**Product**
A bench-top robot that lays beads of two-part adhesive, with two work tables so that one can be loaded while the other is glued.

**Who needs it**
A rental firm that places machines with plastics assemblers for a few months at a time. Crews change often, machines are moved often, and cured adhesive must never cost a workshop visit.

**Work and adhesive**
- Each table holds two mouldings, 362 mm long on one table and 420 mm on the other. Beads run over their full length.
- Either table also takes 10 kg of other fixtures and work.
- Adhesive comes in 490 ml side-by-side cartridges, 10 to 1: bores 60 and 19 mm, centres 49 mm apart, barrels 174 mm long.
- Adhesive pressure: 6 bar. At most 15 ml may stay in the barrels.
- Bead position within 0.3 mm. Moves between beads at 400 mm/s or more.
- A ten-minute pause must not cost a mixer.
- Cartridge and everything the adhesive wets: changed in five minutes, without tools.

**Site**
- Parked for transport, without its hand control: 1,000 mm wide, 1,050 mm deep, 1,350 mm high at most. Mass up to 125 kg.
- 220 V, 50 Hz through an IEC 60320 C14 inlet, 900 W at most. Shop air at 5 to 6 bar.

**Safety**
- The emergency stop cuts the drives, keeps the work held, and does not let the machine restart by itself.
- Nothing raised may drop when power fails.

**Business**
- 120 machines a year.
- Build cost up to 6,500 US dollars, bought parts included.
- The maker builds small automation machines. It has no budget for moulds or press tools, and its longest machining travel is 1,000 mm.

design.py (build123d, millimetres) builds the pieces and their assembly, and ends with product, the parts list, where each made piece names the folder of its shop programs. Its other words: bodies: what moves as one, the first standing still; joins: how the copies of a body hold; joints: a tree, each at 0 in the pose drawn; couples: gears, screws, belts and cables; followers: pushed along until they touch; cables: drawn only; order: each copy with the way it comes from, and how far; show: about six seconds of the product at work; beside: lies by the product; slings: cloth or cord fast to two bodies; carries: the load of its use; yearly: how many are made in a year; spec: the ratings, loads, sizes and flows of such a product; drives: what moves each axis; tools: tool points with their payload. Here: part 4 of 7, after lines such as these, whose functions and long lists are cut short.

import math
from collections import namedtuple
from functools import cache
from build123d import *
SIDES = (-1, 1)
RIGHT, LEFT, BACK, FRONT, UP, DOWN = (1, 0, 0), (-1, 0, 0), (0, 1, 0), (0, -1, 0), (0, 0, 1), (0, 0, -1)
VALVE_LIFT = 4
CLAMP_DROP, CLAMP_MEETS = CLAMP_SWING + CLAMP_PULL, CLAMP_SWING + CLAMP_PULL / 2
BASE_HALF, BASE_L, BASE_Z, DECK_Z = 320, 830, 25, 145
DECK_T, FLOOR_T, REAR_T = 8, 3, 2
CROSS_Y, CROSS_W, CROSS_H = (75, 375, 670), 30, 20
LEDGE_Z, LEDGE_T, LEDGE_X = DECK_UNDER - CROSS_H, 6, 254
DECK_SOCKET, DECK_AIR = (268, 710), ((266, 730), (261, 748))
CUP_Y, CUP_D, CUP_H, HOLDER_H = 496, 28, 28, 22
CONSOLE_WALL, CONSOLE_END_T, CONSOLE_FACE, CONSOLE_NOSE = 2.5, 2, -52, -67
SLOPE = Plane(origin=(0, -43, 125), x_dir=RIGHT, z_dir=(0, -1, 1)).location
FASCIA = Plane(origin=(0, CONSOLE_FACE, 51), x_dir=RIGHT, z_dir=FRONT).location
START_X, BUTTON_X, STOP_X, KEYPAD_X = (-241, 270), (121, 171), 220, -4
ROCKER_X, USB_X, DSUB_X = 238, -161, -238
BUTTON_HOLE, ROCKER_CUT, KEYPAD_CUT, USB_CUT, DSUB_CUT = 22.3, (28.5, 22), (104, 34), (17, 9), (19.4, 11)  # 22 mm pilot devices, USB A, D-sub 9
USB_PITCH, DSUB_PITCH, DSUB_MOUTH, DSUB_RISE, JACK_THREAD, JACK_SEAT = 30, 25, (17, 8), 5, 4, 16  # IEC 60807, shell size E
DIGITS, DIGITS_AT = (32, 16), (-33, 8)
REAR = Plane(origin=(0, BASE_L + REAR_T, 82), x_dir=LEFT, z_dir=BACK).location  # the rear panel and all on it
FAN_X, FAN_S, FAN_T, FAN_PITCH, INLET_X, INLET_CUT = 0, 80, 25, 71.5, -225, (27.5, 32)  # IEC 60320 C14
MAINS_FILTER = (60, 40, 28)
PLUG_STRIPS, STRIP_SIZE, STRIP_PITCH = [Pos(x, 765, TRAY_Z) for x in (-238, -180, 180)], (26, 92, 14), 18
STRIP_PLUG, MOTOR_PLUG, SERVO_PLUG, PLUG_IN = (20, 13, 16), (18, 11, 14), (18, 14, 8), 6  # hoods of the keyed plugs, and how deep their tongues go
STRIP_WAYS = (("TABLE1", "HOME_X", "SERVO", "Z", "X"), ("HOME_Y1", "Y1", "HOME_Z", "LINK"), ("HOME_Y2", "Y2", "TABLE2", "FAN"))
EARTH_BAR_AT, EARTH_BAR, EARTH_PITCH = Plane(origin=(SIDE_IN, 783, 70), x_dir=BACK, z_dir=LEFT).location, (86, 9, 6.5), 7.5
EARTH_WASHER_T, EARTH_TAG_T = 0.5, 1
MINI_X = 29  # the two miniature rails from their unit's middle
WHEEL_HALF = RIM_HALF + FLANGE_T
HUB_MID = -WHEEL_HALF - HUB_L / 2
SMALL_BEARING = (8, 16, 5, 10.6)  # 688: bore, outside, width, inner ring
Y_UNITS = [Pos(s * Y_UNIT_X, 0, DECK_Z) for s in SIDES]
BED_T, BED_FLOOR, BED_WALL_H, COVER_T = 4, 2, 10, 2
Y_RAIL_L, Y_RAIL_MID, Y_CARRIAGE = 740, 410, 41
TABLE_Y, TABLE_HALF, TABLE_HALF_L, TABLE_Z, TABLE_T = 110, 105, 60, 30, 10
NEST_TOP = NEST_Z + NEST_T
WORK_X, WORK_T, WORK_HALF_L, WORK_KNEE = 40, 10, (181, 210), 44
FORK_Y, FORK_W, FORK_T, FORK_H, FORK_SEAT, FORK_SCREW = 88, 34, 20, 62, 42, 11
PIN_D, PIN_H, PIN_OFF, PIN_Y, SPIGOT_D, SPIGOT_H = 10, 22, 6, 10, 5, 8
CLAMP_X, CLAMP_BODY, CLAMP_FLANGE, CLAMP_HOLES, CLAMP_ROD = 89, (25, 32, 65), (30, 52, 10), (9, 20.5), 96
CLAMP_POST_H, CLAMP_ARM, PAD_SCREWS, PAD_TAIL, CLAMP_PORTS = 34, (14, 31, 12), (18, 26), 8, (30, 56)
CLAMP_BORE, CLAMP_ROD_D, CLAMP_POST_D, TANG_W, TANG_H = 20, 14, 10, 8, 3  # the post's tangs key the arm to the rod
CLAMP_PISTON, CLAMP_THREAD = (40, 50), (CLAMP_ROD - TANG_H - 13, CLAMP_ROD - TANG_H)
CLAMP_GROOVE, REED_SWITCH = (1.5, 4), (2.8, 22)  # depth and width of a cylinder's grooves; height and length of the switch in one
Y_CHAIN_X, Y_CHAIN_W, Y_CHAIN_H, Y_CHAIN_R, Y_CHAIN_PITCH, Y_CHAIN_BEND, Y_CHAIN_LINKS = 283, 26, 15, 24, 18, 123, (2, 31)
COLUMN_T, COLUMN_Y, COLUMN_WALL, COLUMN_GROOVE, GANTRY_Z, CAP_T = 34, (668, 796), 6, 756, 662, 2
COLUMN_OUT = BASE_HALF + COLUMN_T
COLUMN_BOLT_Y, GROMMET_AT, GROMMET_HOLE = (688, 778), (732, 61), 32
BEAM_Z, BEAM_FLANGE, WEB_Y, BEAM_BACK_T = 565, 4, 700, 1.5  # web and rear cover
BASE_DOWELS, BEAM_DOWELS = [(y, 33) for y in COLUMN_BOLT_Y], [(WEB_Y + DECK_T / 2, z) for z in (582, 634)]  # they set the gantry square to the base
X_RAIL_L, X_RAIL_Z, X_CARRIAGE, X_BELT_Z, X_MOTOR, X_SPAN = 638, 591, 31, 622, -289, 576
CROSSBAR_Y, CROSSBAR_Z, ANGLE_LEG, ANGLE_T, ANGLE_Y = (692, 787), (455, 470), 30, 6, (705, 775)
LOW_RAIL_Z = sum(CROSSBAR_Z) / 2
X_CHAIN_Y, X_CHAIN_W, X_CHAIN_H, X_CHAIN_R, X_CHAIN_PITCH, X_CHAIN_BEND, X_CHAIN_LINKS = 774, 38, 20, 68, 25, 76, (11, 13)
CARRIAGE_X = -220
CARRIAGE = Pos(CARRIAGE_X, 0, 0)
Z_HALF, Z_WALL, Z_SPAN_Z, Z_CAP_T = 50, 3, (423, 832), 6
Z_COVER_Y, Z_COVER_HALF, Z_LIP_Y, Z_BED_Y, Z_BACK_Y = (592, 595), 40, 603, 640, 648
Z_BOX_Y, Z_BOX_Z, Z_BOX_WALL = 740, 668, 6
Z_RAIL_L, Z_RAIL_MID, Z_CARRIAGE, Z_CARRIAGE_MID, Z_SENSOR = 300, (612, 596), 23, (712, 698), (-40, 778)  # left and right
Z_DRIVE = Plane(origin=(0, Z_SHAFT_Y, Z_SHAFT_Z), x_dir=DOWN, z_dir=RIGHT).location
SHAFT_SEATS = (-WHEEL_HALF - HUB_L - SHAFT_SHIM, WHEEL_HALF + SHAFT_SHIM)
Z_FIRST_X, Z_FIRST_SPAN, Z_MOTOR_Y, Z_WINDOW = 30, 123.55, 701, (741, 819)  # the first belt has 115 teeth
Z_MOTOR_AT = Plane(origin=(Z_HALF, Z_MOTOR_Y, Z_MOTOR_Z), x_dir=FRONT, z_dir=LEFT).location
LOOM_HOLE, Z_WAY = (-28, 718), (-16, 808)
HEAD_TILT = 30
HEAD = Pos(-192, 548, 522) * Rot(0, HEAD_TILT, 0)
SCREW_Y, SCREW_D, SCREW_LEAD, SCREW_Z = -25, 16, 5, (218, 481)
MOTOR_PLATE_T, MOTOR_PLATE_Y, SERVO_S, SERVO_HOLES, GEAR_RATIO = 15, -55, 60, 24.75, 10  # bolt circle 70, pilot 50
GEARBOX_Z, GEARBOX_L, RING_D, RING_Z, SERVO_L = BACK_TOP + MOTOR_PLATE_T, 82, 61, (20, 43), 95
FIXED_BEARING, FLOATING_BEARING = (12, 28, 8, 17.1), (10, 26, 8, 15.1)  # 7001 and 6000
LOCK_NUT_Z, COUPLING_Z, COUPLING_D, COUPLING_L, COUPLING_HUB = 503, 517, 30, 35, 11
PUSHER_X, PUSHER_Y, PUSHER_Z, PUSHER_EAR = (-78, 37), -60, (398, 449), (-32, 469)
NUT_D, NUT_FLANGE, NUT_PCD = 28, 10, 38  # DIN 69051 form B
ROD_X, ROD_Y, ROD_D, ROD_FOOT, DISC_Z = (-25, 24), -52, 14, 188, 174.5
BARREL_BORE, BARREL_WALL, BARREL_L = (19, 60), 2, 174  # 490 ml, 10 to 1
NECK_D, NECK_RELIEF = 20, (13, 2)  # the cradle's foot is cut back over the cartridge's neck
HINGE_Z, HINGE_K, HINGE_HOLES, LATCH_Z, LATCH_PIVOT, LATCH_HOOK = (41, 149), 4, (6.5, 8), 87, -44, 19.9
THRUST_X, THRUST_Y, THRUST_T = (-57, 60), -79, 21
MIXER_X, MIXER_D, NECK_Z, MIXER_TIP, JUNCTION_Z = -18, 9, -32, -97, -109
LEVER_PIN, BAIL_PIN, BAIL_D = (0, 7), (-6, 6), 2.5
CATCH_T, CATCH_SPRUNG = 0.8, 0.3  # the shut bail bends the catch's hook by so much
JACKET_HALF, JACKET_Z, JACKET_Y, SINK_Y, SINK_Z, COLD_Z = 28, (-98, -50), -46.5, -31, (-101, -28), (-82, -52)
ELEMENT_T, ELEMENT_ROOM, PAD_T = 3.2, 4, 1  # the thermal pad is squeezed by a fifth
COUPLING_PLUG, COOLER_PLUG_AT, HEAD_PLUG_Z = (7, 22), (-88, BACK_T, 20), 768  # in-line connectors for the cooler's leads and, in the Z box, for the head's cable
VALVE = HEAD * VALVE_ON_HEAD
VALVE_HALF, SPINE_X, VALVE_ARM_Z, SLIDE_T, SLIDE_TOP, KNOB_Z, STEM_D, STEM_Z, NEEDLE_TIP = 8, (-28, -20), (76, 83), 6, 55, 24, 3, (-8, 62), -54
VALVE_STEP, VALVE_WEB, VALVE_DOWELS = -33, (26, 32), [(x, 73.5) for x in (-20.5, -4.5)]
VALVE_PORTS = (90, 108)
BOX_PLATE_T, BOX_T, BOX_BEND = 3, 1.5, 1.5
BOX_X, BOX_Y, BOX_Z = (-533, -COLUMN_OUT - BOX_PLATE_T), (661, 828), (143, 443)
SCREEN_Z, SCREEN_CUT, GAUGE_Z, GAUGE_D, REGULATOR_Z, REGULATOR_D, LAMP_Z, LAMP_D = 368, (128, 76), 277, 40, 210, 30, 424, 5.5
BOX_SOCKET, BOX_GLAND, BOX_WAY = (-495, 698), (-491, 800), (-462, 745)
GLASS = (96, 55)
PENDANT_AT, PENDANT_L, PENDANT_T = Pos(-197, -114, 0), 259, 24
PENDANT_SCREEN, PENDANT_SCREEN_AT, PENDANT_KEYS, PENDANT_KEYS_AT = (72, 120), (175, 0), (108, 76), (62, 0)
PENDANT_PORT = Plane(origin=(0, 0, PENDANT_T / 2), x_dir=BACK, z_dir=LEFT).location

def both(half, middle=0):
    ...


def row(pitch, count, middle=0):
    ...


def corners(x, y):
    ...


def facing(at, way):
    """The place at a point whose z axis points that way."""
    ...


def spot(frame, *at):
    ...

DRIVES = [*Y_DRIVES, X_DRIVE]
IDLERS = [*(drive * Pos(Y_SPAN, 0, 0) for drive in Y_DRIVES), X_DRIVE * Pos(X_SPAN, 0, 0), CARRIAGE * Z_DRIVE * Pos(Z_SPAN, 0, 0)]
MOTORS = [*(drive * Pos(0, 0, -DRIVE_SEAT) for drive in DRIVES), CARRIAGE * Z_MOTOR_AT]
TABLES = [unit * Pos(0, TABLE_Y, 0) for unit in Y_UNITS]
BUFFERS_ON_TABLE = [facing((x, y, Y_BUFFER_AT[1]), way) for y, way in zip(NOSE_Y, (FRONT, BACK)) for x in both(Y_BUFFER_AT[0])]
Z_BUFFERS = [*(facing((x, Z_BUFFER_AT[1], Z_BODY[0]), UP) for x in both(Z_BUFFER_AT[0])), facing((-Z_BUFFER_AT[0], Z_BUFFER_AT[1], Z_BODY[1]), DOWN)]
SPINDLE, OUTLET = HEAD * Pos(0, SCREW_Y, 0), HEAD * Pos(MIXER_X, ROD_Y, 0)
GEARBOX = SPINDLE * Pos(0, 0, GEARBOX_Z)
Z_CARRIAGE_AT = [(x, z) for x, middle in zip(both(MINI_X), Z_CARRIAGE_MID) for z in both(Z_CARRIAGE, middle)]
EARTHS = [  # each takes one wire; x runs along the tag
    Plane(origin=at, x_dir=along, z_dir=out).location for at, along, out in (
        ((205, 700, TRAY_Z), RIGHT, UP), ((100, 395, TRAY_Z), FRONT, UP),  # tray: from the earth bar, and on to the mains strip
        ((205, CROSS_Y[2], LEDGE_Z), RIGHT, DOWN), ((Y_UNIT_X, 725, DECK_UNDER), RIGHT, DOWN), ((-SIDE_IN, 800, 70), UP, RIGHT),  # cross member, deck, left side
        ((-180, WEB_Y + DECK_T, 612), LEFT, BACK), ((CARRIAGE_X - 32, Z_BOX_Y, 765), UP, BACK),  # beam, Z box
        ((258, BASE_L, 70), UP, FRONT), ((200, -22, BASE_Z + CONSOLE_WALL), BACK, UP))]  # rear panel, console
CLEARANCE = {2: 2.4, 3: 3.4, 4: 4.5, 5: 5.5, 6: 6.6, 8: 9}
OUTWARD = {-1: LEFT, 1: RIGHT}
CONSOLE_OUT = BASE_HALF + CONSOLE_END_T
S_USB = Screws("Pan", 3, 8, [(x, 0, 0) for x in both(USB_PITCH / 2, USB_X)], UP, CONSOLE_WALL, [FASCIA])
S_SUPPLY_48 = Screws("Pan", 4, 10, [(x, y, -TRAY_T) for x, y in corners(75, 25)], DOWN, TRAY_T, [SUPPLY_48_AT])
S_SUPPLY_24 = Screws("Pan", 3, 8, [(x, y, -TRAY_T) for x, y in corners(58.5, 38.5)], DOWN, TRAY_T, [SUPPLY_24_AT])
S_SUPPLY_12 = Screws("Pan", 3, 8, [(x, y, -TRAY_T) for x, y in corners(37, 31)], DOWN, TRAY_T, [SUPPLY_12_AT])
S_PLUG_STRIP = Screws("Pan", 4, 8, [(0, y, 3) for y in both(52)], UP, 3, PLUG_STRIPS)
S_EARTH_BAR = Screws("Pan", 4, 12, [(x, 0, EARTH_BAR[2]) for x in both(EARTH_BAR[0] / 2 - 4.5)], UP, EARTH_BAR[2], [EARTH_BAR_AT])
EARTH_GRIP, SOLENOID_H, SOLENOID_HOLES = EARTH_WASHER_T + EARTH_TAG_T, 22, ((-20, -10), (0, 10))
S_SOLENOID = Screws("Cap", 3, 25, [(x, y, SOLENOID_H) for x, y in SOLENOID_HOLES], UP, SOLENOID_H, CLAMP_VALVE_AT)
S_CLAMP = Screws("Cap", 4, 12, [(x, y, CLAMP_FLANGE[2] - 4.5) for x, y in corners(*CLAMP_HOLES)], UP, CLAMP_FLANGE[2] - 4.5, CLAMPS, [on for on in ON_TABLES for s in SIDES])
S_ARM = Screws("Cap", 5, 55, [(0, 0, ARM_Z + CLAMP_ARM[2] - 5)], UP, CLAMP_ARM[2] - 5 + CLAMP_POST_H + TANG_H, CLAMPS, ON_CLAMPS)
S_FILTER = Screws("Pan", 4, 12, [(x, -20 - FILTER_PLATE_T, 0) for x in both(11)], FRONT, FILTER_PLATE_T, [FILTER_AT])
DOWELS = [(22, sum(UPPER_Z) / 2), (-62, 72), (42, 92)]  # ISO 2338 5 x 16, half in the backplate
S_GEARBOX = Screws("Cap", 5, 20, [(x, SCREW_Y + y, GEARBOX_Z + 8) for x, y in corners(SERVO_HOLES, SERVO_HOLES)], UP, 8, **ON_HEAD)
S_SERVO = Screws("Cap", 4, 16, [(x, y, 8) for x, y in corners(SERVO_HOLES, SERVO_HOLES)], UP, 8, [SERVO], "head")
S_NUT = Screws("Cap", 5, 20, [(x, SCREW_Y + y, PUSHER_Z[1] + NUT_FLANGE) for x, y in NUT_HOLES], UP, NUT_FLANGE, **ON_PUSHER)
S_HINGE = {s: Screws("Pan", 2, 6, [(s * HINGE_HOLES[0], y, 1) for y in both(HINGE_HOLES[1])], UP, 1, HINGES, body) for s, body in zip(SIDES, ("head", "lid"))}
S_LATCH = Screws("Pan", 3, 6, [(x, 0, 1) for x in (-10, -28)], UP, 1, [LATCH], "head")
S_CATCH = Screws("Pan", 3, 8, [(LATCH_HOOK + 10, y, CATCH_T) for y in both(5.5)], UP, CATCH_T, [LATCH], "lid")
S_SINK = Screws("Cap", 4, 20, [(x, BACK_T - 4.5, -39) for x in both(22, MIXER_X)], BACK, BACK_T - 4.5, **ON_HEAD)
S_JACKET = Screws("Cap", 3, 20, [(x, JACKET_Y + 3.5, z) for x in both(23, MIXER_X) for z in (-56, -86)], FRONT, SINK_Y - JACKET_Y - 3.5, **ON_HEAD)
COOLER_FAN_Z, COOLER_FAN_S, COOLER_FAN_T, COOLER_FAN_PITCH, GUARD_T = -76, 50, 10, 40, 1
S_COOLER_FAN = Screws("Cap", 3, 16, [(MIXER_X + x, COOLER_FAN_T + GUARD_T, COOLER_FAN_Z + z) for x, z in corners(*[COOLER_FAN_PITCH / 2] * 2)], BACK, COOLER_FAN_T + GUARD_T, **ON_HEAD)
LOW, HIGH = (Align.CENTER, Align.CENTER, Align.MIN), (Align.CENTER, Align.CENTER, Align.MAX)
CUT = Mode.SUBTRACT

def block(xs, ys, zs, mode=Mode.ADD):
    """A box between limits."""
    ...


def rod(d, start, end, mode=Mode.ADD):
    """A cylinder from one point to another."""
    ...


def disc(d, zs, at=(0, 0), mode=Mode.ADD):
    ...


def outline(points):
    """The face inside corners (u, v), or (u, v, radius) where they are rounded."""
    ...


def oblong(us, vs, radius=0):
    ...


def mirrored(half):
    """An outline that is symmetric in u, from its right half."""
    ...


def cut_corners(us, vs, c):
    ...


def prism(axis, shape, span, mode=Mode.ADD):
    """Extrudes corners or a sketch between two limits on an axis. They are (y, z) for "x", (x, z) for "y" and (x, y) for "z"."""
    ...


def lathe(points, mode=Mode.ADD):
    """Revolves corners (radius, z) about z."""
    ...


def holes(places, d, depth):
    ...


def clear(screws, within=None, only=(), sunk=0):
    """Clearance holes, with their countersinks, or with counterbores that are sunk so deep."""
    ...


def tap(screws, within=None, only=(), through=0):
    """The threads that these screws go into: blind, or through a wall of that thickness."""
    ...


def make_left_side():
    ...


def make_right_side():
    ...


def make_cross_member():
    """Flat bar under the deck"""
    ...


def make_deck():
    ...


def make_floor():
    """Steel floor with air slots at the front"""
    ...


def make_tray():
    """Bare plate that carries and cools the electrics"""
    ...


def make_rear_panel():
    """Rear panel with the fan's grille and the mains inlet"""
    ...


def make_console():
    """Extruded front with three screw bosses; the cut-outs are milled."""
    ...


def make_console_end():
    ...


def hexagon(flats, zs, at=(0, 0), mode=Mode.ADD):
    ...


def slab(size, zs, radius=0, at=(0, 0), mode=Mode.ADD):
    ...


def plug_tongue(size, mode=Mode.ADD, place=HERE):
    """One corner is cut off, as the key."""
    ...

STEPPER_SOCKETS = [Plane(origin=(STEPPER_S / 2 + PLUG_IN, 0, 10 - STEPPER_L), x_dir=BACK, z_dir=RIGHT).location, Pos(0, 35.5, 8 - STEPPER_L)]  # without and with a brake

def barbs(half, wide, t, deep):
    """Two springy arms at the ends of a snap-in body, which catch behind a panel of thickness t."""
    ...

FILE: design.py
def make_stop_body():
    with BuildPart() as body:
        lathe([(0, -16), (11, -16), (11, 0), (14, 0), (14, 7), (12, 10), (8, 10), (8, 13), (0, 13)])
    return body.part


def make_stop_head():
    with BuildPart() as head:
        lathe([(0, 13), (12, 13), (14.5, 15), (14.5, 23, 3), (9, 26.5), (0, 27)])
    return head.part


def make_stop_contacts():
    with BuildPart() as contacts:
        slab((29, 32), (-22, -16), 2)
        for x in both(5.2):
            block(both(5, x), both(19), (-47, -22))
    return contacts.part


def make_rocker_housing():
    with BuildPart() as housing:
        slab((31, 25), (0, 2.2), 1.5)
        slab([v - 0.2 for v in ROCKER_CUT], (-17, 0), 2.1)
        barbs(ROCKER_CUT[0] / 2 - 0.1, 8, CONSOLE_WALL, 17)
        slab((23, 18), (0.5, 2.2), mode=CUT)
        for x, y in corners(5, 5.5):
            block(both(0.4, x), both(3.15, y), (-26, -17))
    return housing.part


def make_rocker():
    with BuildPart() as rocker:
        prism("y", [(-11.3, 0.5), (11.3, 0.5), (11.3, 3), (0, 3.6), (-11.3, 6.5)], both(8.8))
    return rocker.part


def make_keypad():
    with BuildPart() as keypad:
        slab((116, 46), (0, 2.5), 3)
        slab((110, 40), (2, 2.5), 2, mode=CUT)
        slab([v - 0.4 for v in KEYPAD_CUT], (-16, 0), 2.1)
        barbs(KEYPAD_CUT[0] / 2 - 0.2, 12, CONSOLE_WALL, 16)
        slab(DIGITS, (1, 2), at=DIGITS_AT, mode=CUT)
        for at in [(x, -11) for x in row(11.5, 3, DIGITS_AT[0])] + [(2, 11), (-4, -1), (11, 4), (27, 11), (11, -10), (27, -3), (44, 1), (44, -12)]:
            slab((9.5, 9), (2, 2.8), 1.5, at)
    return keypad.part


def make_digits():
    with BuildPart() as digits:
        slab(DIGITS, (1, 2.2), at=DIGITS_AT)
    return digits.part


def make_usb_socket():
    t = CONSOLE_WALL
    with BuildPart() as socket:
        slab((39, 14), (-t - 7, -t), 3)
        slab((16.6, 8.6), (-24, 0), 2.1)
        slab((12.5, 5.1), (-6, 0), 1, mode=CUT)
        tap(S_USB, FASCIA * Pos(USB_X, 0, 0), through=7)
    return socket.part


def make_pendant_socket():
    """DE-9 to IEC 60807, with a rivet nut in each end of its flange; its shell is drawn square"""
    t = CONSOLE_WALL
    with BuildPart() as socket:
        slab((30.8, 12.5), (-t - 1, -t), 1)
        slab([v - 0.4 for v in DSUB_CUT], (-14, DSUB_RISE), 2.1)
        slab(DSUB_MOUTH, (DSUB_RISE - 6, DSUB_RISE), 1, mode=CUT)
        for x in both(DSUB_PITCH / 2):
            disc(5, (-t - JACK_THREAD, -t), (x, 0))
            disc(3, (-t - JACK_THREAD, -t), (x, 0), CUT)
    return socket.part


@cache
def make_jack_post():
    with BuildPart() as post:
        hexagon(4.75, (0, DSUB_RISE))
        disc(3, (-CONSOLE_WALL - JACK_THREAD, 0))
        disc(3, (0.4, DSUB_RISE), mode=CUT)
    return post.part


@cache
def make_jack_screw():
    """The plug's thumb screw, from the face of its hood."""
    with BuildPart() as screw:
        lathe([(0, 0.5 - JACK_THREAD), (1.5, 0.5 - JACK_THREAD), (1.5, JACK_SEAT), (2.5, JACK_SEAT), (2.5, 2 * JACK_SEAT), (0, 2 * JACK_SEAT)])
    return screw.part


@cache
def dsub_plug():
    """Moulded hood, from its face."""
    with BuildPart() as plug:
        slab(DSUB_MOUTH, (-6, 0), 1)
        prism("y", mirrored([(17, 0), (17, 16, 3), (8, 34)]), both(8))
        lathe([(0, 34), *((r, 34 + h) for h in range(0, 16, 4) for r, h in ((6, h), (6, h + 2), (5, h + 2), (5, h + 4))), (0, 50)])
        for x in both(DSUB_PITCH / 2):
            disc(3.2, (0, JACK_SEAT), (x, 0), CUT)
            disc(5.4, (JACK_SEAT, 34), (x, 0), CUT)
    return plug.part


def make_pendant():
    t = PENDANT_T
    half = [(0, 45, 16), (97, 47, 40), (127, 69, 12), (225, 69, 16), (231, 43, 4), (PENDANT_L, 41, 14)]
    with BuildPart() as case:
        prism("z", [*((x, -y, r) for x, y, r in half), *reversed(half)], (0, t))
        fillet(case.edges().filter_by(Plane.XY), 3.5)
        prism("y", [(170, 0), (226, 12), (PENDANT_L, 12), (PENDANT_L, 0)], both(70), CUT)
        for s in SIDES:
            prism("x", [(s * 44, 0), (s * 70, 13), (s * 70, 0)], (0, PENDANT_L), CUT)
        slab((13, 66), (0, t), 6, (240, 0), CUT)
        slab(PENDANT_SCREEN, (t - 1.5, t), 2, PENDANT_SCREEN_AT, CUT)
        slab(PENDANT_KEYS, (t - 1, t), 6, PENDANT_KEYS_AT, CUT)
        extrude(PENDANT_PORT * outline(oblong(both(DSUB_MOUTH[0] / 2), both(DSUB_MOUTH[1] / 2), 1)), amount=-6, mode=CUT)
        holes([PENDANT_PORT * Pos(x, 0, 0) for x in both(DSUB_PITCH / 2)], 3, JACK_THREAD + 1)
    return case.part


def make_pendant_screen():
    with BuildPart() as screen:
        slab(PENDANT_SCREEN, (PENDANT_T - 1.5, PENDANT_T - 0.5), 2, PENDANT_SCREEN_AT)
    return screen.part


def make_pendant_keys():
    t = PENDANT_T
    with BuildPart() as keys:
        slab(PENDANT_KEYS, (t - 1, t - 0.5), 6, PENDANT_KEYS_AT)
        with Locations(*[(x, y, t - 0.5) for x in row(9.8, 7, 46) for y in row(11.5, 6)], *[(x, y, t - 0.5) for x in (92, 106) for y in row(17, 4)]):
            Box(7.5, 9.5, 1, align=LOW)
    return keys.part


def make_fan(side, deep, pitch, hole):
    bore, hub = side - 3.6, 0.44 * side
    with BuildPart() as fan:
        slab((side, side), (-deep, 0), 4)
        disc(bore, (-deep, 0), mode=CUT)
        disc(hub, (-deep + 1, 0))
        for size in ((side - 1, 2.5), (2.5, side - 1)):
            slab(size, (-1.5, 0))
        with Locations(*[Rot(0, 0, k * 360 / 7) * Pos((bore + hub) / 4 - 2, 0, -deep / 2 - 1) * Rot(35, 0, 0) for k in range(7)]):
            Box((bore - hub) / 2, 0.9 * deep, 0.8)
        holes([Pos(x, y, 0) for x, y in corners(pitch / 2, pitch / 2)], hole, deep)
    return fan.part


def make_fan_guard():
    with BuildPart() as guard:
        slab((COOLER_FAN_S, COOLER_FAN_S), (0, GUARD_T), 4)
        for r in (7, 13, 19):
            lathe(oblong((r, r + 4.5), (0, GUARD_T)), CUT)
        for size in ((COOLER_FAN_S, 2), (2, COOLER_FAN_S)):
            slab(size, (0, GUARD_T))
        holes([Pos(x, y, GUARD_T) for x, y in corners(*[COOLER_FAN_PITCH / 2] * 2)], CLEARANCE[3], GUARD_T)
    return guard.part


def make_inlet():
    with BuildPart() as inlet:
        slab((31, 36), (0, 3), 2)
        slab([v - 0.2 for v in INLET_CUT], (-24, 0), 1)
        barbs(INLET_CUT[0] / 2 - 0.1, 8, REAR_T, 16)
        prism("z", mirrored([(11, -3), (11, 8), (7, 13)]), (-14, 3), CUT)
        slab((22, 8), (2.5, 3), at=(0, -10.2), mode=CUT)
        for x, y in ((-7, 3), (7, 3), (0, 7)):
            block(both(1, x), both(2, y), (-32, -1))
    return inlet.part


# ================================================================ bought: electrics under the deck
def make_supply(size, screws, within, deep):
    long, wide, high = size
    with BuildPart() as supply:
        slab((long, wide), (0, high))
        block((long / 2 - 17, long / 2), both(wide / 2 - 1.5), (10, high), CUT)
        with Locations(*[(long / 2 - 9, y, 10) for y in row(9.5, int(wide // 13))]):
            Box(12, 8, 8, align=LOW)
        with Locations(*[(x, 0, high) for x in row(9, int(long // 16), -10)]):
            Box(4, wide - 24, 2, mode=CUT)
        tap(screws, within, through=deep)
    return supply.part


@cache
def cased_unit(size, screws, terminals=0):
    """A case with two ears, and a row of plug-in terminals on top."""
    wide, long, high = size
    ears = [max(abs(tuple(p.position)[k]) for p in screws.seats) for k in (0, 1)]
    with BuildPart() as unit:
        slab((wide, long), (0, high), 1.5)
        slab([2 * ear + 12 if ear else min(side, 30) for ear, side in zip(ears, size)], (0, screws.grip), 2)
        for y in row(long / (terminals + 1), terminals):
            slab((min(wide - 4, 14), 0.7 * long / (terminals + 1)), (high, high + 8), at=(0, y))
        clear(screws)
    return unit.part


@cache
def make_plug_strip(ways):
    """Keyed sockets on top for the leads that leave the tray; the tray's own wires enter its flank."""
    with BuildPart() as strip:
        slab(STRIP_SIZE[:2], (0, STRIP_SIZE[2]), 1.5)
        slab((STRIP_SIZE[0], STRIP_SIZE[1] + 24), (0, S_PLUG_STRIP.grip), 2)
        for y in row(STRIP_PITCH, ways):
            plug_tongue(STRIP_PLUG, CUT, Pos(0, y, STRIP_SIZE[2]))
        clear(S_PLUG_STRIP)
    return strip.part


def make_earth_bar():
    """One cross hole and one screw for each wire."""
    long, wide, high = EARTH_BAR
    with BuildPart() as bar:
        slab((long, wide), (0, high))
        for x in row(EARTH_PITCH, len(EARTHS)):
            disc(5.5, (high, high + 4), (x, 0))
            rod(3.5, (x, -wide / 2, high / 2), (x, 1, high / 2), CUT)
        clear(S_EARTH_BAR)
    return bar.part


def make_filter_terminals():
    with BuildPart() as terminals:
        slab((14, 24), (MAINS_FILTER[2], MAINS_FILTER[2] + 8), 1)
    return terminals.part


@cache
def make_earth_washer():
    with BuildPart() as washer:
        disc(8, (0, EARTH_WASHER_T))
        disc(4.3, (0, EARTH_WASHER_T), mode=CUT)
        with PolarLocations(4, 8):
            Box(1.6, 1, EARTH_WASHER_T, align=LOW, mode=CUT)
    return washer.part


@cache
def make_earth_tag():
    zs = (EARTH_WASHER_T, EARTH_GRIP)
    with BuildPart() as eye:
        disc(9, zs)
        block((0, 16), both(3), zs)
        disc(CLEARANCE[4], zs, mode=CUT)
    return eye.part


@cache
def make_solenoid_valve():
    with BuildPart() as valve:
        block((-37, 18), both(13.5), (0, SOLENOID_H))
        block((18, 55), both(11), (1, 28))
        for x, s in ((-10, -1), (-18, 1), (-2, 1)):
            rod(10, (x, s * 13.5, 11), (x, s * 26, 11))
            rod(6, (x, s * 15, 11), (x, s * 26, 11), CUT)
        clear(S_SOLENOID)
    return valve.part


# ================================================================ bought: air, plugs and fixtures
@cache
def make_bulkhead():
    with BuildPart() as fitting:
        lathe([(2, -20), (6, -20), (6, 0), (5.5, 0), (5.5, 14), (4, 14), (4, 16), (5, 16), (5, 17.5), (2, 17.5)])
        hexagon(14, (0, 5))
        disc(4, (0, 5), mode=CUT)
    return fitting.part


@cache
def make_round_socket():
    with BuildPart() as socket:
        lathe([(0, -12), (6, -12), (6, 0), (7.5, 0), (7.5, 2), (6, 2), (6, 9), (0, 9)])
    return socket.part


@cache
def make_round_plug():
    with BuildPart() as plug:
        lathe([(6, 2.5), (7.5, 2.5), (7.5, 12), (5.5, 12), (5.5, 15), (6.2, 15), (6.2, 25), (4.5, 28), (4.5, 35), (2.2, 35), (2.2, 9), (6, 9)])
        for s in SIDES:
            block((s * 4, s * 7.5), both(2), (29, 34))
    return plug.part


def make_gland():
    with BuildPart() as gland:
        lathe([(2.2, -8), (6, -8), (6, 5), (7.5, 5), (7.5, 16), (5, 21), (2.2, 21)])
        hexagon(15, (0, 5))
        disc(4.4, (0, 5), mode=CUT)
    return gland.part


@cache
def make_throttles():
    """Two throttles side by side; all four tubes plug in from the front."""
    with BuildPart() as throttles:
        slab((20, 20), (0, 8), 4.5)
        for x, y in corners(5, 5):
            disc(9.5, (-12, 0), (x, y))
            disc(4.1, (-12, -2), (x, y), CUT)
        for y in both(5):
            rod(6, (8, y, 4), (17, y, 4))
    return throttles.part


def make_cup():
    r = CUP_D / 2
    with BuildPart() as cup:
        lathe([(0, 0), (r, 0), (r, CUP_H), (r - 1, CUP_H), (r - 1, 1), (0, 1)])
    return cup.part


def make_filter_body():
    with BuildPart() as body:
        slab((40, 40), (-18, 18), 4)
        lathe([(0, 18), (17, 18), (14, 32), (8, 32), (8, 42), (0, 42)])
        disc(29, (-26, -18))
        rod(12, (20, 0, 0), (36, 0, 0))
        tap(S_FILTER, through=11)
    return body.part


def make_filter_knob():
    with BuildPart() as knob:
        lathe([(8, 32), (15, 32), (14, 61, 2), (0, 61), (0, 42), (8, 42)])
    return knob.part


def make_filter_bowl():
    with BuildPart() as bowl:
        lathe([(0, -92), (2, -92), (5, -84), (5, -78), (16, -78, 6), (17, -18), (14.5, -18), (14.5, -26), (13.5, -75), (0, -75)])
    return bowl.part


def make_hand_valve():
    with BuildPart() as valve:
        rod(12, (48, 0, 0), (62, 0, 0))
        rod(20, (28, 0, 0), (48, 0, 0))
        rod(12, (28, 0, 0), (36, 0, 0), CUT)
    return valve.part


@cache
def make_clamp_body():
    wide, long, high = CLAMP_BODY
    with BuildPart() as body:
        slab(CLAMP_FLANGE[:2], (0, CLAMP_FLANGE[2]), 1)
        prism("z", cut_corners(both(wide / 2), both(long / 2), 2), (0, high))
        for s in SIDES:
            block(both(CLAMP_GROOVE[0], s * wide / 2), both(CLAMP_GROOVE[1] / 2), (CLAMP_FLANGE[2], high), CUT)
        for z in CLAMP_PORTS:
            rod(9, (0, long / 2, z), (0, long / 2 + 12, z))
        disc(CLAMP_ROD_D + 0.1, (CLAMP_PISTON[1], high), mode=CUT)
        disc(CLAMP_BORE + 0.1, (CLAMP_PISTON[0] - CLAMP_DROP, CLAMP_PISTON[1]), mode=CUT)
        disc(CLAMP_BORE, (high - 2, high), mode=CUT)
        holes([Pos(x, y, high) for x, y in corners(8.5, 12)], 4, 3)
        holes([facing((0, -long / 2, CLAMP_PORTS[1]), FRONT)], 4.2, 3)
        clear(S_CLAMP, sunk=4.5)
    return body.part


@cache
def make_reed_switch():
    """Origin on its groove's floor, level with the piston of a clamp that holds the work"""
    with BuildPart() as switch:
        block((0, REED_SWITCH[0]), both(CLAMP_GROOVE[1] / 2), both(REED_SWITCH[1] / 2))
    return switch.part


@cache
def make_clamp_piston():
    with BuildPart() as piston:
        disc(CLAMP_BORE, CLAMP_PISTON)
        disc(CLAMP_POST_D + 0.1, CLAMP_PISTON, mode=CUT)
        disc(CLAMP_ROD_D + 0.1, (CLAMP_PISTON[0], CLAMP_PISTON[0] + 3), mode=CUT)
    return piston.part


@cache
def make_clamp_rod():
    """It turns in the piston, and its end has a cross slot and a thread. The cam track that swings it lies inside the unit"""
    with BuildPart() as spindle:
        disc(CLAMP_ROD_D, (CLAMP_PISTON[1], CLAMP_ROD))
        disc(CLAMP_POST_D, CLAMP_PISTON)
        disc(CLAMP_ROD_D, (CLAMP_PISTON[0], CLAMP_PISTON[0] + 3))
        block(both(TANG_W / 2), both(CLAMP_ROD_D), (CLAMP_ROD - TANG_H, CLAMP_ROD), CUT)
        disc(S_ARM.d, CLAMP_THREAD, mode=CUT)
    return spindle.part


@cache
def make_workpiece(half):
    """A bent moulding with a hook at each end and a socket beside its knee, whose floor has two holes; z from the nest plate."""
    knee, seat_y, floor = PIN_Y + 5, FORK_Y - FORK_T / 2, PIN_H + 4
    top = [(half, 94), (half - 9, 93), (half - 8, 86), (seat_y, 61), (knee + 7, WORK_KNEE)]
    with BuildPart() as work:
        for thick, lift in ((WORK_T, 3), (WORK_T / 2, 0)):
            prism("x", mirrored([(knee, PIN_H + lift), (seat_y, FORK_SEAT + lift), (half - 3, 77 + lift), (half, 82), *top]), both(thick / 2))
        prism("y", [(0, PIN_H), (18, PIN_H), (18, WORK_KNEE - 12), (WORK_T / 2 + 2, WORK_KNEE), (0, WORK_KNEE)], both(knee))
        block((WORK_T / 2, 16), both(knee - 2), (floor, WORK_KNEE), CUT)
        for y in both(PIN_Y):
            disc(SPIGOT_D + 0.1, (PIN_H, PIN_H + SPIGOT_H + 0.5), (PIN_OFF, y), CUT)
            with Locations((PIN_OFF, y, PIN_H)):
                Cone(SPIGOT_D / 2 + 1.25, SPIGOT_D / 2, 1.25, align=LOW, mode=CUT)
    return work.part


# ================================================================ bought: the pusher's drive; gearbox and servo from their flanges
SERVO_SOCKETS = [Plane(origin=(SERVO_S / 2 + 2, 0, SERVO_L - z), x_dir=BACK, z_dir=RIGHT).location for z in (34, 11)]  # power and encoder


def make_servo():
    s, bolts, seam = SERVO_S, corners(SERVO_HOLES, SERVO_HOLES), SERVO_L - 22
    with BuildPart() as servo:
        prism("z", cut_corners(both(s / 2), both(s / 2), 2.5), (0, seam))
        for x, y in bolts:
            slab((16, 16), (8, seam), 4, (x * 1.16, y * 1.16), CUT)
        prism("z", cut_corners(both(s / 2 - 0.5), both(s / 2 - 0.5), 10), (seam, SERVO_L))
        chamfer(servo.edges().group_by(Axis.Z)[-1], 2)
        with Locations(*[Rot(0, 0, turn) * Pos(s / 2, y, 8) for turn in range(0, 360, 90) for y in (*both(17.5), *both(14))]):  # grooves beside the corners
            Box(2.4, 1.6, SERVO_L - 14, align=LOW, mode=CUT)
        disc(50, (-3, 0))
        for at in SERVO_SOCKETS:
            with Locations(at):
                Box(*SERVO_PLUG[:2], 3, align=HIGH)
            plug_tongue(SERVO_PLUG, CUT, at)
        disc(14.1, (-3, 70), mode=CUT)
        disc(28.6, (13, 61), mode=CUT)
        clear(S_SERVO)
    return servo.part


def make_servo_rotor():
    with BuildPart() as rotor:
        disc(14, (-27, 69.9))
        disc(28, (14, 60))
        block((0, 9), both(2.5), (-25, -9))  # key 5 x 5
    return rotor.part


def make_gearbox_front():
    with BuildPart() as front:
        prism("z", cut_corners(both(SERVO_S / 2), both(SERVO_S / 2), 2.5), (0, 8))
        lathe([(0, -3), (24.99, -3), (24.99, 15), (RING_D / 2, 17), (RING_D / 2, RING_Z[0]), (0, RING_Z[0])])
        disc(17.1, (-3, RING_Z[0]), mode=CUT)
        clear(S_GEARBOX, GEARBOX)
    return front.part


def make_gearbox_adapter():
    with BuildPart() as adapter:
        disc(RING_D, (RING_Z[1], GEARBOX_L - 19))
        prism("z", cut_corners(both(SERVO_S / 2), both(SERVO_S / 2), 2.5), (GEARBOX_L - 19, GEARBOX_L))
        disc(26.1, (RING_Z[1], GEARBOX_L), mode=CUT)
        disc(50, (GEARBOX_L - 4, GEARBOX_L), mode=CUT)
        holes([facing((SERVO_S / 2, -12, GEARBOX_L - 10), RIGHT)], 9, 1)  # the plug over the clamp's screw
        tap(S_SERVO, GEARBOX, through=11)
    return adapter.part


def make_gearbox_output():
    """Output shaft and planet carrier; the teeth lie inside the unit."""
    end = COUPLING_Z + COUPLING_L - COUPLING_HUB - GEARBOX_Z
    with BuildPart() as output:
        lathe([(0, end), (7, end), (7, -5), (8.5, -5), (8.5, RING_Z[0] + 0.1), (23, RING_Z[0] + 0.1), (23, RING_Z[1] - 1), (4, RING_Z[1] - 1), (4, RING_Z[0] + 8), (0, RING_Z[0] + 8)])
        block((6.5, 8), both(5), (end, end + COUPLING_HUB), CUT)
    return output.part


def make_gearbox_input():
    with BuildPart() as sun:
        lathe([(0, RING_Z[0] + 8.1), (3.9, RING_Z[0] + 8.1), (3.9, RING_Z[1] + 0.1), (13, RING_Z[1] + 0.1), (13, GEARBOX_L - 8), (7, GEARBOX_L - 8), (7, GEARBOX_L - 27), (0, GEARBOX_L - 27)])
        block((0, 9.2), both(2.5), (GEARBOX_L - 27, GEARBOX_L), CUT)
    return sun.part


def sectors(first, count, step, radii, zs):
    for k in range(count):
        revolve(Rot(0, 0, first + k * step) * (Plane.XZ * outline(oblong(radii, zs))), Axis.Z, 30)


def coupling_hub(bore, first):
    """From its outer face, with three jaws."""
    with BuildPart() as hub:
        lathe(oblong((bore / 2, COUPLING_D / 2), (0, COUPLING_HUB)))
        sectors(first, 3, 120, (7.5, COUPLING_D / 2), (COUPLING_HUB, COUPLING_L - COUPLING_HUB - 1))
        holes([facing((COUPLING_D / 2, 0, COUPLING_HUB / 2), RIGHT)], 4, COUPLING_D / 2)
        holes([facing((10.5, -COUPLING_D / 2, COUPLING_HUB / 2), FRONT)], 6, 9)  # the seat of its clamp screw
    return hub.part


def make_spider():
    zs = (COUPLING_HUB + 1, COUPLING_L - COUPLING_HUB - 1)
    with BuildPart() as spider:
        lathe(oblong((4, 7.5), zs))
        sectors(15, 6, 60, (7.5, COUPLING_D / 2), zs)
    return spider.part


def make_ball_screw():
    """The ball track is drawn as rings"""
    (low, high), r = SCREW_Z, SCREW_D / 2
    end, groove = COUPLING_Z + COUPLING_HUB, low - FLOATING_BEARING[2]
    track = [(r - deep, z + u) for z in range(low + 4, high - 2, SCREW_LEAD) for deep, u in ((0, -1.5), (1.2, -0.5), (1.2, 0.5), (0, 1.5))]
    with BuildPart() as screw:
        lathe([(0, groove - 3), (5, groove - 3), (5, groove - 1.1), (4.8, groove - 1.1), (4.8, groove), (5, groove), (5, low), (r, low), *track, (r, high),
               (6, high), (6, LOCK_NUT_Z + 10), (5, LOCK_NUT_Z + 10), (5, end), (0, end)])
        block((4.5, 6), both(5), (COUPLING_Z, end), CUT)
    return screw.part


def make_ball_nut():
    top = PUSHER_Z[1]
    with BuildPart() as nut:
        disc(NUT_PCD + 10, (top, top + NUT_FLANGE))
        block(both(NUT_PCD), both(20), (top, top + NUT_FLANGE), Mode.INTERSECT)
        disc(NUT_D, (top - 40, top))
        disc(SCREW_D + 0.1, (top - 40, top + NUT_FLANGE), mode=CUT)
        clear(S_NUT, SPINDLE)
    return nut.part


# ================================================================ bought: cartridge, cooler and valve
def make_cartridge():
    floor = 5
    with BuildPart() as cartridge:
        block(ROD_X, both(2.7, ROD_Y), (0, BARREL_L))
        for x, bore in zip(ROD_X, BARREL_BORE):
            disc(bore + 2 * BARREL_WALL, (0, BARREL_L), (x, ROD_Y))
        disc(NECK_D, (-THRUST_T - 3, 0), (MIXER_X, ROD_Y))
        disc(14, (NECK_Z, -THRUST_T - 3), (MIXER_X, ROD_Y))
        for x, bore, outlet in zip(ROD_X, BARREL_BORE, both(3.5, MIXER_X)):
            disc(bore, (floor, BARREL_L), (x, ROD_Y), CUT)
            disc(3, (NECK_Z, floor + 1 if x < 0 else 4), (outlet, ROD_Y), CUT)
        block((MIXER_X + 3.5, 0), both(1.4, ROD_Y), (1, 4), CUT)
        block((-3, 0), both(1.4, ROD_Y), (1, floor), CUT)
    return cartridge.part


def make_piston(bore):
    with BuildPart() as piston:
        disc(bore - 0.06, (BARREL_L - 12, BARREL_L))
    return piston.part


def make_mixer():
    """The mixing elements and the bayonet lugs are left out"""
    r = MIXER_D / 2
    with BuildPart() as mixer:
        lathe([(7, -THRUST_T - 3), (8.5, -THRUST_T - 3), (8.5, NECK_Z - 4), (r, NECK_Z - 12), (r, MIXER_TIP + 12), (2, MIXER_TIP + 8), (2, MIXER_TIP), (1, MIXER_TIP),
               (1, MIXER_TIP + 8), (r - 1.2, MIXER_TIP + 12), (r - 1.2, NECK_Z - 11), (6, NECK_Z - 3), (6, NECK_Z), (7, NECK_Z)])
    return mixer.part


def make_mixer_clip():
    zs = (NECK_Z - 4, -THRUST_T - 1)
    with BuildPart() as clip:
        slab((30, 24), (zs[0] + 3, zs[1] - 2), 4)
        for x in both(14):
            slab((5, 26), zs, 1, (x, 0))
        disc(17, zs, mode=CUT)
    return clip.part


def make_thermistor():
    with BuildPart() as probe:
        disc(3, (-12, 2))
    return probe.part


def make_thermal_switch():
    """Lies at the root of a gap between the heat sink's fins."""
    with BuildPart() as switch:
        block(both(1.6), (0, 6.5), (-15, 0))
    return switch.part


def make_cooling_element():
    with BuildPart() as element:
        block(both(15, MIXER_X), (SINK_Y - ELEMENT_T, SINK_Y), COLD_Z)
    return element.part


def make_thermal_pad():
    with BuildPart() as pad:
        block(both(15, MIXER_X), (SINK_Y - ELEMENT_T - PAD_T, SINK_Y - ELEMENT_T), COLD_Z)
    return pad.part


def make_heat_sink():
    with BuildPart() as sink:
        block(both(JACKET_HALF, MIXER_X), (SINK_Y, 0), SINK_Z)
        for x in row(4.6, 7, MIXER_X):
            block(both(1.7, x), (SINK_Y + 6, 0), SINK_Z, CUT)
        for screws in (S_JACKET, S_SINK, S_COOLER_FAN):
            tap(screws, through=11)
    return sink.part


def make_valve_body():
    """Y body: the mixer enters the slanted branch, the stem the upright one. Its lip seal is drawn as a close bore"""
    branch = lambda length: spot(Rot(0, HEAD_TILT, 0), 0, 0, length)
    seat_z, mouth = STEM_Z[0] + 0.6, MIXER_TIP - JUNCTION_Z
    with BuildPart() as body:
        lathe([(0, -17), (2, -17), (2, -12), (4, -12), (4, -1), (6.5, -1), (6.5, 1), (3.5, 1), (3.5, 22), (4.5, 22), (4.5, 26), (0, 26)])
        rod(7, branch(3), branch(mouth + 6))
        lathe([(0, -17), (0.8, -17), (0.8, seat_z), (2.25, seat_z), (2.25, 12), (1.53, 12), (1.53, 26), (0, 26)], CUT)
        rod(2.4, branch(0), branch(mouth), CUT)
        rod(4, branch(mouth), branch(mouth + 6), CUT)
    return body.part


def make_needle():
    with BuildPart() as needle:
        lathe([(2, -12), (3.5, -12), (3.5, -16), (1.5, -20), (0.65, -20), (0.65, NEEDLE_TIP), (0.42, NEEDLE_TIP), (0.42, -17), (2, -17)])
    return needle.part


def make_valve_cylinder():
    """The stem meets its seat 1 mm before the piston's stroke ends."""
    low, high = VALVE_ARM_Z
    with BuildPart() as cylinder:
        lathe([(2.05, low), (4, low), (4, high), (7, high), (7, high + 32), (5, high + 34), (0, high + 34), (0, high + 24), (5.05, high + 24), (5.05, high + 13), (2.05, high + 13)])
        for z in VALVE_PORTS:
            rod(7, (-6, 0, z), (-18, 0, z))
    return cylinder.part


def make_valve_rod():
    low, high = STEM_Z[1], VALVE_ARM_Z[1]
    with BuildPart() as piston:
        lathe([(0, low), (2, low), (2, high + 14), (5, high + 14), (5, high + 24 - VALVE_LIFT), (0, high + 24 - VALVE_LIFT)])
    return piston.part


def make_knob():
    with BuildPart() as knob:
        disc(20, (3, 11))
        holes([Rot(0, 0, k * 60) * Pos(11.5, 0, 11) for k in range(6)], 6, 8)
        disc(10, (0, 3))
        disc(4, (-13, 0))
    return knob.part

@cache
def hinge_leaf(s):
    """One leaf of a butt hinge whose pin lies along y."""
    r = HINGE_K / 2
    with BuildPart() as leaf:
        block((s * (r + 0.3), s * 10), both(12.5), (0, 1))
        for y in (0,) if s > 0 else both(8.4):
            block((0, s * (r + 0.3)), both(4.1, y), (0, 1))
            rod(HINGE_K, (0, y - 4.1, r), (0, y + 4.1, r))
        rod(1.7 + 0.06 * (s > 0), (0, -12.5, r), (0, 12.5, r), CUT if s > 0 else Mode.ADD)
        clear(S_HINGE[s])
    return leaf.part


def make_latch_base():
    with BuildPart() as base:
        prism("z", oblong((-33, 4), both(5.3)), (0, 1))
        for s in SIDES:
            prism("y", [(-4, 0), (4, 0), (4, 11, 3.9), (-4, 11, 3.9)], (s * 4.3, s * 5.3))
        rod(3, (LEVER_PIN[0], -7, LEVER_PIN[1]), (LEVER_PIN[0], 7, LEVER_PIN[1]))
        clear(S_LATCH)
    return base.part


def make_latch_lever():
    with BuildPart() as lever:
        for s in SIDES:
            prism("y", [(5, 12.5, 4), (5, 2, 4), (-8, 2.5), (-28, 11.5), (-28, 12.5)], (s * 5.5, s * 6.5))
        prism("z", [(-2, 6.5), (-28, 6.5), (-52, 9, 3), (-52, -9, 3), (-28, -6.5), (-2, -6.5)], (11.5, 13))
        prism("z", [(-14, 4), (-28, 4), (-49.5, 6.2, 1.5), (-49.5, -6.2, 1.5), (-28, -4), (-14, -4)], (11.5, 13), CUT)
        for (x, z), d in ((LEVER_PIN, 3.1), (BAIL_PIN, BAIL_D + 0.1)):
            rod(d, (x, -7, z), (x, 7, z), CUT)
    return lever.part


def make_latch_bail():
    (x, z), end, half = BAIL_PIN, LATCH_HOOK + BAIL_D / 2 - CATCH_SPRUNG, 9.5
    with BuildPart() as bail:
        with BuildLine() as wire:
            FilletPolyline((x, -5.5, z), (x, -half, z), (end, -half, z), (end, half, z), (x, half, z), (x, 5.5, z), radius=2)
        with BuildSketch(Plane(origin=(x, -5.5, z), z_dir=FRONT)):
            Circle(BAIL_D / 2)
        sweep(path=wire.line)
    return bail.part


def make_catch_plate():
    """Spring strip, drawn unsprung: its hook pulls on the shut bail, which keeps the lever past centre and the lid tight."""
    x, t = LATCH_HOOK, CATCH_T
    with BuildPart() as catch:
        prism("z", oblong((x, x + 14), both(10), 1.5), (0, t))
        prism("y", [(x + 2, 0), (x - t, 0), (x - t, 7.9), (x + 0.7, 9.8), (x + 1.3, 9.3), (x, 7.6), (x, t), (x + 2, t)], both(5))
        clear(S_CATCH)
    return catch.part


# ================================================================ bought: side box
def make_touch_panel():
    with BuildPart() as panel:
        slab((138, 86), (0, 5), 4)
        slab((118, 68), (4.2, 5), 3, mode=CUT)
        slab(GLASS, (3, 5), mode=CUT)
        slab([v - 0.6 for v in SCREEN_CUT], (-28, 0), 1)
    return panel.part


def make_touch_glass():
    with BuildPart() as glass:
        slab(GLASS, (3, 4))
    return glass.part


def make_panel_frame():
    """Clamps the touch panel from behind."""
    with BuildPart() as frame:
        slab([v + 8 for v in SCREEN_CUT], (-BOX_T - 4, -BOX_T), 2)
        slab([v - 0.6 for v in SCREEN_CUT], (-BOX_T - 4, -BOX_T), 1, mode=CUT)
    return frame.part


def make_gauge():
    r = GAUGE_D / 2
    with BuildPart() as gauge:
        lathe([(0, -36), (4.8, -36), (4.8, -24), (r, -24), (r, 0), (r + 3, 0), (r + 3, 3), (r + 0.5, 6), (r - 1, 6), (r - 1, 2), (0, 2)])
    return gauge.part


def make_gauge_dial():
    with BuildPart() as dial:
        disc(GAUGE_D - 2, (2, 3))
        with Locations(*[Rot(0, 0, -45 + 27 * k) * Pos(GAUGE_D / 2 - 4, 0, 3) for k in range(11)]):
            Box(3.5, 0.6, 0.6, mode=CUT)
    return dial.part


def make_gauge_hand():
    with BuildPart() as hand:
        disc(4, (3, 4))
        prism("z", mirrored([(0.9, -6), (0.3, 15)]), (3.5, 4))
    return hand.part


def make_regulator():
    r = REGULATOR_D / 2
    with BuildPart() as regulator:
        slab((40, 40), (-38, -BOX_T), 4)
        lathe([(0, -BOX_T), (r, -BOX_T), (r, 8), (13.5, 8), (13, 36, 2), (0, 36)])
        holes([Rot(0, 0, k * 30) * Pos(13.8, 0, 36) for k in range(12)], 3, 22)
        rod(12, (-30, 0, -22), (30, 0, -22))
    return regulator.part


def make_lamp():
    """Its barbed collar springs in round the lamp's core as it is pushed through the panel."""
    r, barb = LAMP_D / 2, -BOX_T - 0.1
    with BuildPart() as lamp:
        lathe([(0, -10), (1.5, -10), (1.5, 1), (r - 0.6, 1), (r - 0.6, -5), (r - 0.1, -5), (r + 0.45, barb), (r, barb), (r, 0), (4, 0), (4, 1.5), (2, 3), (0, 3)])
        for s in SIDES:
            block((s * 1.6, s * 4), both(0.5), (-5, 0), CUT)
            block(both(0.5), (s * 1.6, s * 4), (-5, 0), CUT)
    return lamp.part


# ================================================================ places of the bought units
def on_face(origin, along):
    """The frame of a rail or carriage on a face that looks to the front."""
    return Plane(origin=origin, x_dir=along, z_dir=FRONT).location


ALONG_Y, OVER = Rot(0, 0, 90), Rot(180, 0, 0)
Y_RAILS = [unit * Pos(x, Y_RAIL_MID, BED_T) * ALONG_Y for unit in Y_UNITS for x in both(MINI_X)]
Z_RAILS = [CARRIAGE * on_face((x, Z_BED_Y, z), UP) for x, z in zip(both(MINI_X), Z_RAIL_MID)]
MINI_CARRIAGES = [rail * Pos(y - Y_RAIL_MID, 0, 0) for rail in Y_RAILS for y in both(Y_CARRIAGE, TABLE_Y)] + [CARRIAGE * on_face((x, Z_BED_Y, z), UP) for x, z in Z_CARRIAGE_AT]
X_RAILS = [on_face((0, WEB_Y, X_RAIL_Z), RIGHT), on_face((0, CROSSBAR_Y[0], LOW_RAIL_Z), RIGHT)]
X_CARRIAGES = [*(X_RAILS[0] * Pos(x, 0, 0) for x in both(X_CARRIAGE, CARRIAGE_X)), X_RAILS[1] * CARRIAGE]
BUFFERS = [*(table * at for table in TABLES for at in BUFFERS_ON_TABLE), *(CARRIAGE * at for at in Z_BUFFERS)]
Z_SHAFT = CARRIAGE * Z_DRIVE
PULLEYS = [*DRIVES, Z_SHAFT]
LARGE_PULLEY, SMALL_PULLEY = Z_DRIVE * Pos(0, 0, Z_FIRST_X), Z_MOTOR_AT * Pos(0, 0, Z_HALF - Z_FIRST_X)
SET_SCREWED = [*((at, HUB_MID) for at in PULLEYS), (CARRIAGE * LARGE_PULLEY, 0), (CARRIAGE * SMALL_PULLEY, HUB_MID)]
MOTOR_PLUGS = [at * STEPPER_SOCKETS[k == 3] for k, at in enumerate(MOTORS)]
STRIP_PLUGS = {name: at * Pos(0, y, STRIP_SIZE[2]) for at, ways in zip(PLUG_STRIPS, STRIP_WAYS) for name, y in zip(ways, row(STRIP_PITCH, len(ways)))}
LINE_PLUGS = [CARRIAGE * Pos(*LOOM_HOLE, HEAD_PLUG_Z), HEAD * Pos(*COOLER_PLUG_AT)]
LONG_DOWELS = [*(HEAD * facing((x, 8, z), FRONT) for x, z in DOWELS), *(facing((s * (BASE_HALF - 10), *at), OUTWARD[s]) for s in SIDES for at in BASE_DOWELS)]
SMALL_DOWELS = [*(facing((s * (BASE_HALF - 6), *at), OUTWARD[s]) for s in SIDES for at in BEAM_DOWELS), *(VALVE * facing((x, 6 - ROD_Y, z), FRONT) for x, z in VALVE_DOWELS)]
SMALL_BEARINGS = [*(at * Pos(0, 0, z) for at in IDLERS for z in (-WHEEL_HALF, WHEEL_HALF - SMALL_BEARING[2])), *(Z_SHAFT * Pos(0, 0, z) for z in (SHAFT_SEATS[0] - SMALL_BEARING[2], SHAFT_SEATS[1]))]
FIXED_BEARINGS, FLOATING_AT = [SPINDLE * Pos(0, 0, SCREW_Z[1] + k * FIXED_BEARING[2]) for k in (0, 1)], SPINDLE * Pos(0, 0, SCREW_Z[0] - FLOATING_BEARING[2])
HUBS = [SPINDLE * Pos(0, 0, COUPLING_Z), SPINDLE * Pos(0, 0, COUPLING_Z + COUPLING_L) * OVER]
BUTTONS = [SLOPE * Pos(x, 0, 0) for x in (*START_X, *BUTTON_X)]
STOP, KEYPAD, ROCKER, USB, DSUB = SLOPE * Pos(STOP_X, 0, 0), SLOPE * Pos(KEYPAD_X, 0, 0), *(FASCIA * Pos(x, 0, 0) for x in (ROCKER_X, USB_X, DSUB_X))
PENDANT_PLUGS = [DSUB * Pos(0, 0, DSUB_RISE), PENDANT_AT * PENDANT_PORT]
FAN, INLET = REAR * Pos(FAN_X, 0, -REAR_T), REAR * Pos(INLET_X, 0, 0)
COOLER_FAN = HEAD * Plane(origin=(MIXER_X, COOLER_FAN_T, COOLER_FAN_Z), x_dir=LEFT, z_dir=BACK).location
SOCKETS = [*(Pos(s * DECK_SOCKET[0], DECK_SOCKET[1], DECK_Z) for s in SIDES), Pos(*BOX_SOCKET, BOX_Z[1])]
BULKHEADS = [Pos(s * x, y, DECK_Z) for s in SIDES for x, y in DECK_AIR]
GROMMETS = [facing((s * COLUMN_OUT, *GROMMET_AT), OUTWARD[s]) for s in SIDES]
LEDGE_WAYS = [facing((s * x, y, LEDGE_Z - LEDGE_T), DOWN) for s in SIDES for x, y in (DECK_SOCKET, *DECK_AIR)]
Z_WAYS = [CARRIAGE * facing((Z_WAY[0], Z_BOX_Y, Z_WAY[1]), BACK), CARRIAGE * Pos(*LOOM_HOLE, Z_SPAN_Z[1])]
COLUMN_MID = -BASE_HALF - COLUMN_T / 2
THROTTLES = [Plane(origin=(s * 292, 826, 170), x_dir=UP, z_dir=BACK).location for s in SIDES]
KNOB = VALVE * facing((SPINE_X[0] - SLIDE_T, 0, KNOB_Z), LEFT)
WORK_ON_TABLE = [Pos(s * WORK_X, 0, NEST_TOP) * Rot(0, 0, 90 - s * 90) for s in SIDES]
Y_CHAIN_SIZES, X_CHAIN_SIZES = (Y_CHAIN_W, Y_CHAIN_H, Y_CHAIN_R, Y_CHAIN_PITCH, Y_CHAIN_LINKS), (X_CHAIN_W, X_CHAIN_H, X_CHAIN_R, X_CHAIN_PITCH, X_CHAIN_LINKS)
SUPPLIES = {48: ((215, 115, 30), S_SUPPLY_48, None, 6), 24: ((159, 97, 30), S_SUPPLY_24, None, 4), 12: ((99, 82, 30), S_SUPPLY_12, None, 4)}

if __name__ == "__main__":
    assembly = Compound(children=[
        Location() * make_left_side(),  # Left side-1
        Location() * make_right_side(),  # Right side-1
        *[Pos(0, y, 0) * make_cross_member() for y in CROSS_Y],  # Cross member
        Location() * make_deck(),  # Deck-1
        Location() * make_floor(),  # Floor-1
        Location() * make_tray(),  # Tray-1
        Location() * make_rear_panel(),  # Rear panel-1
        Location() * make_console(),  # Console-1
        *[Pos(x, 0, 0) * make_console_end() for x in (-BASE_HALF - CONSOLE_OUT, 0)],  # Console end
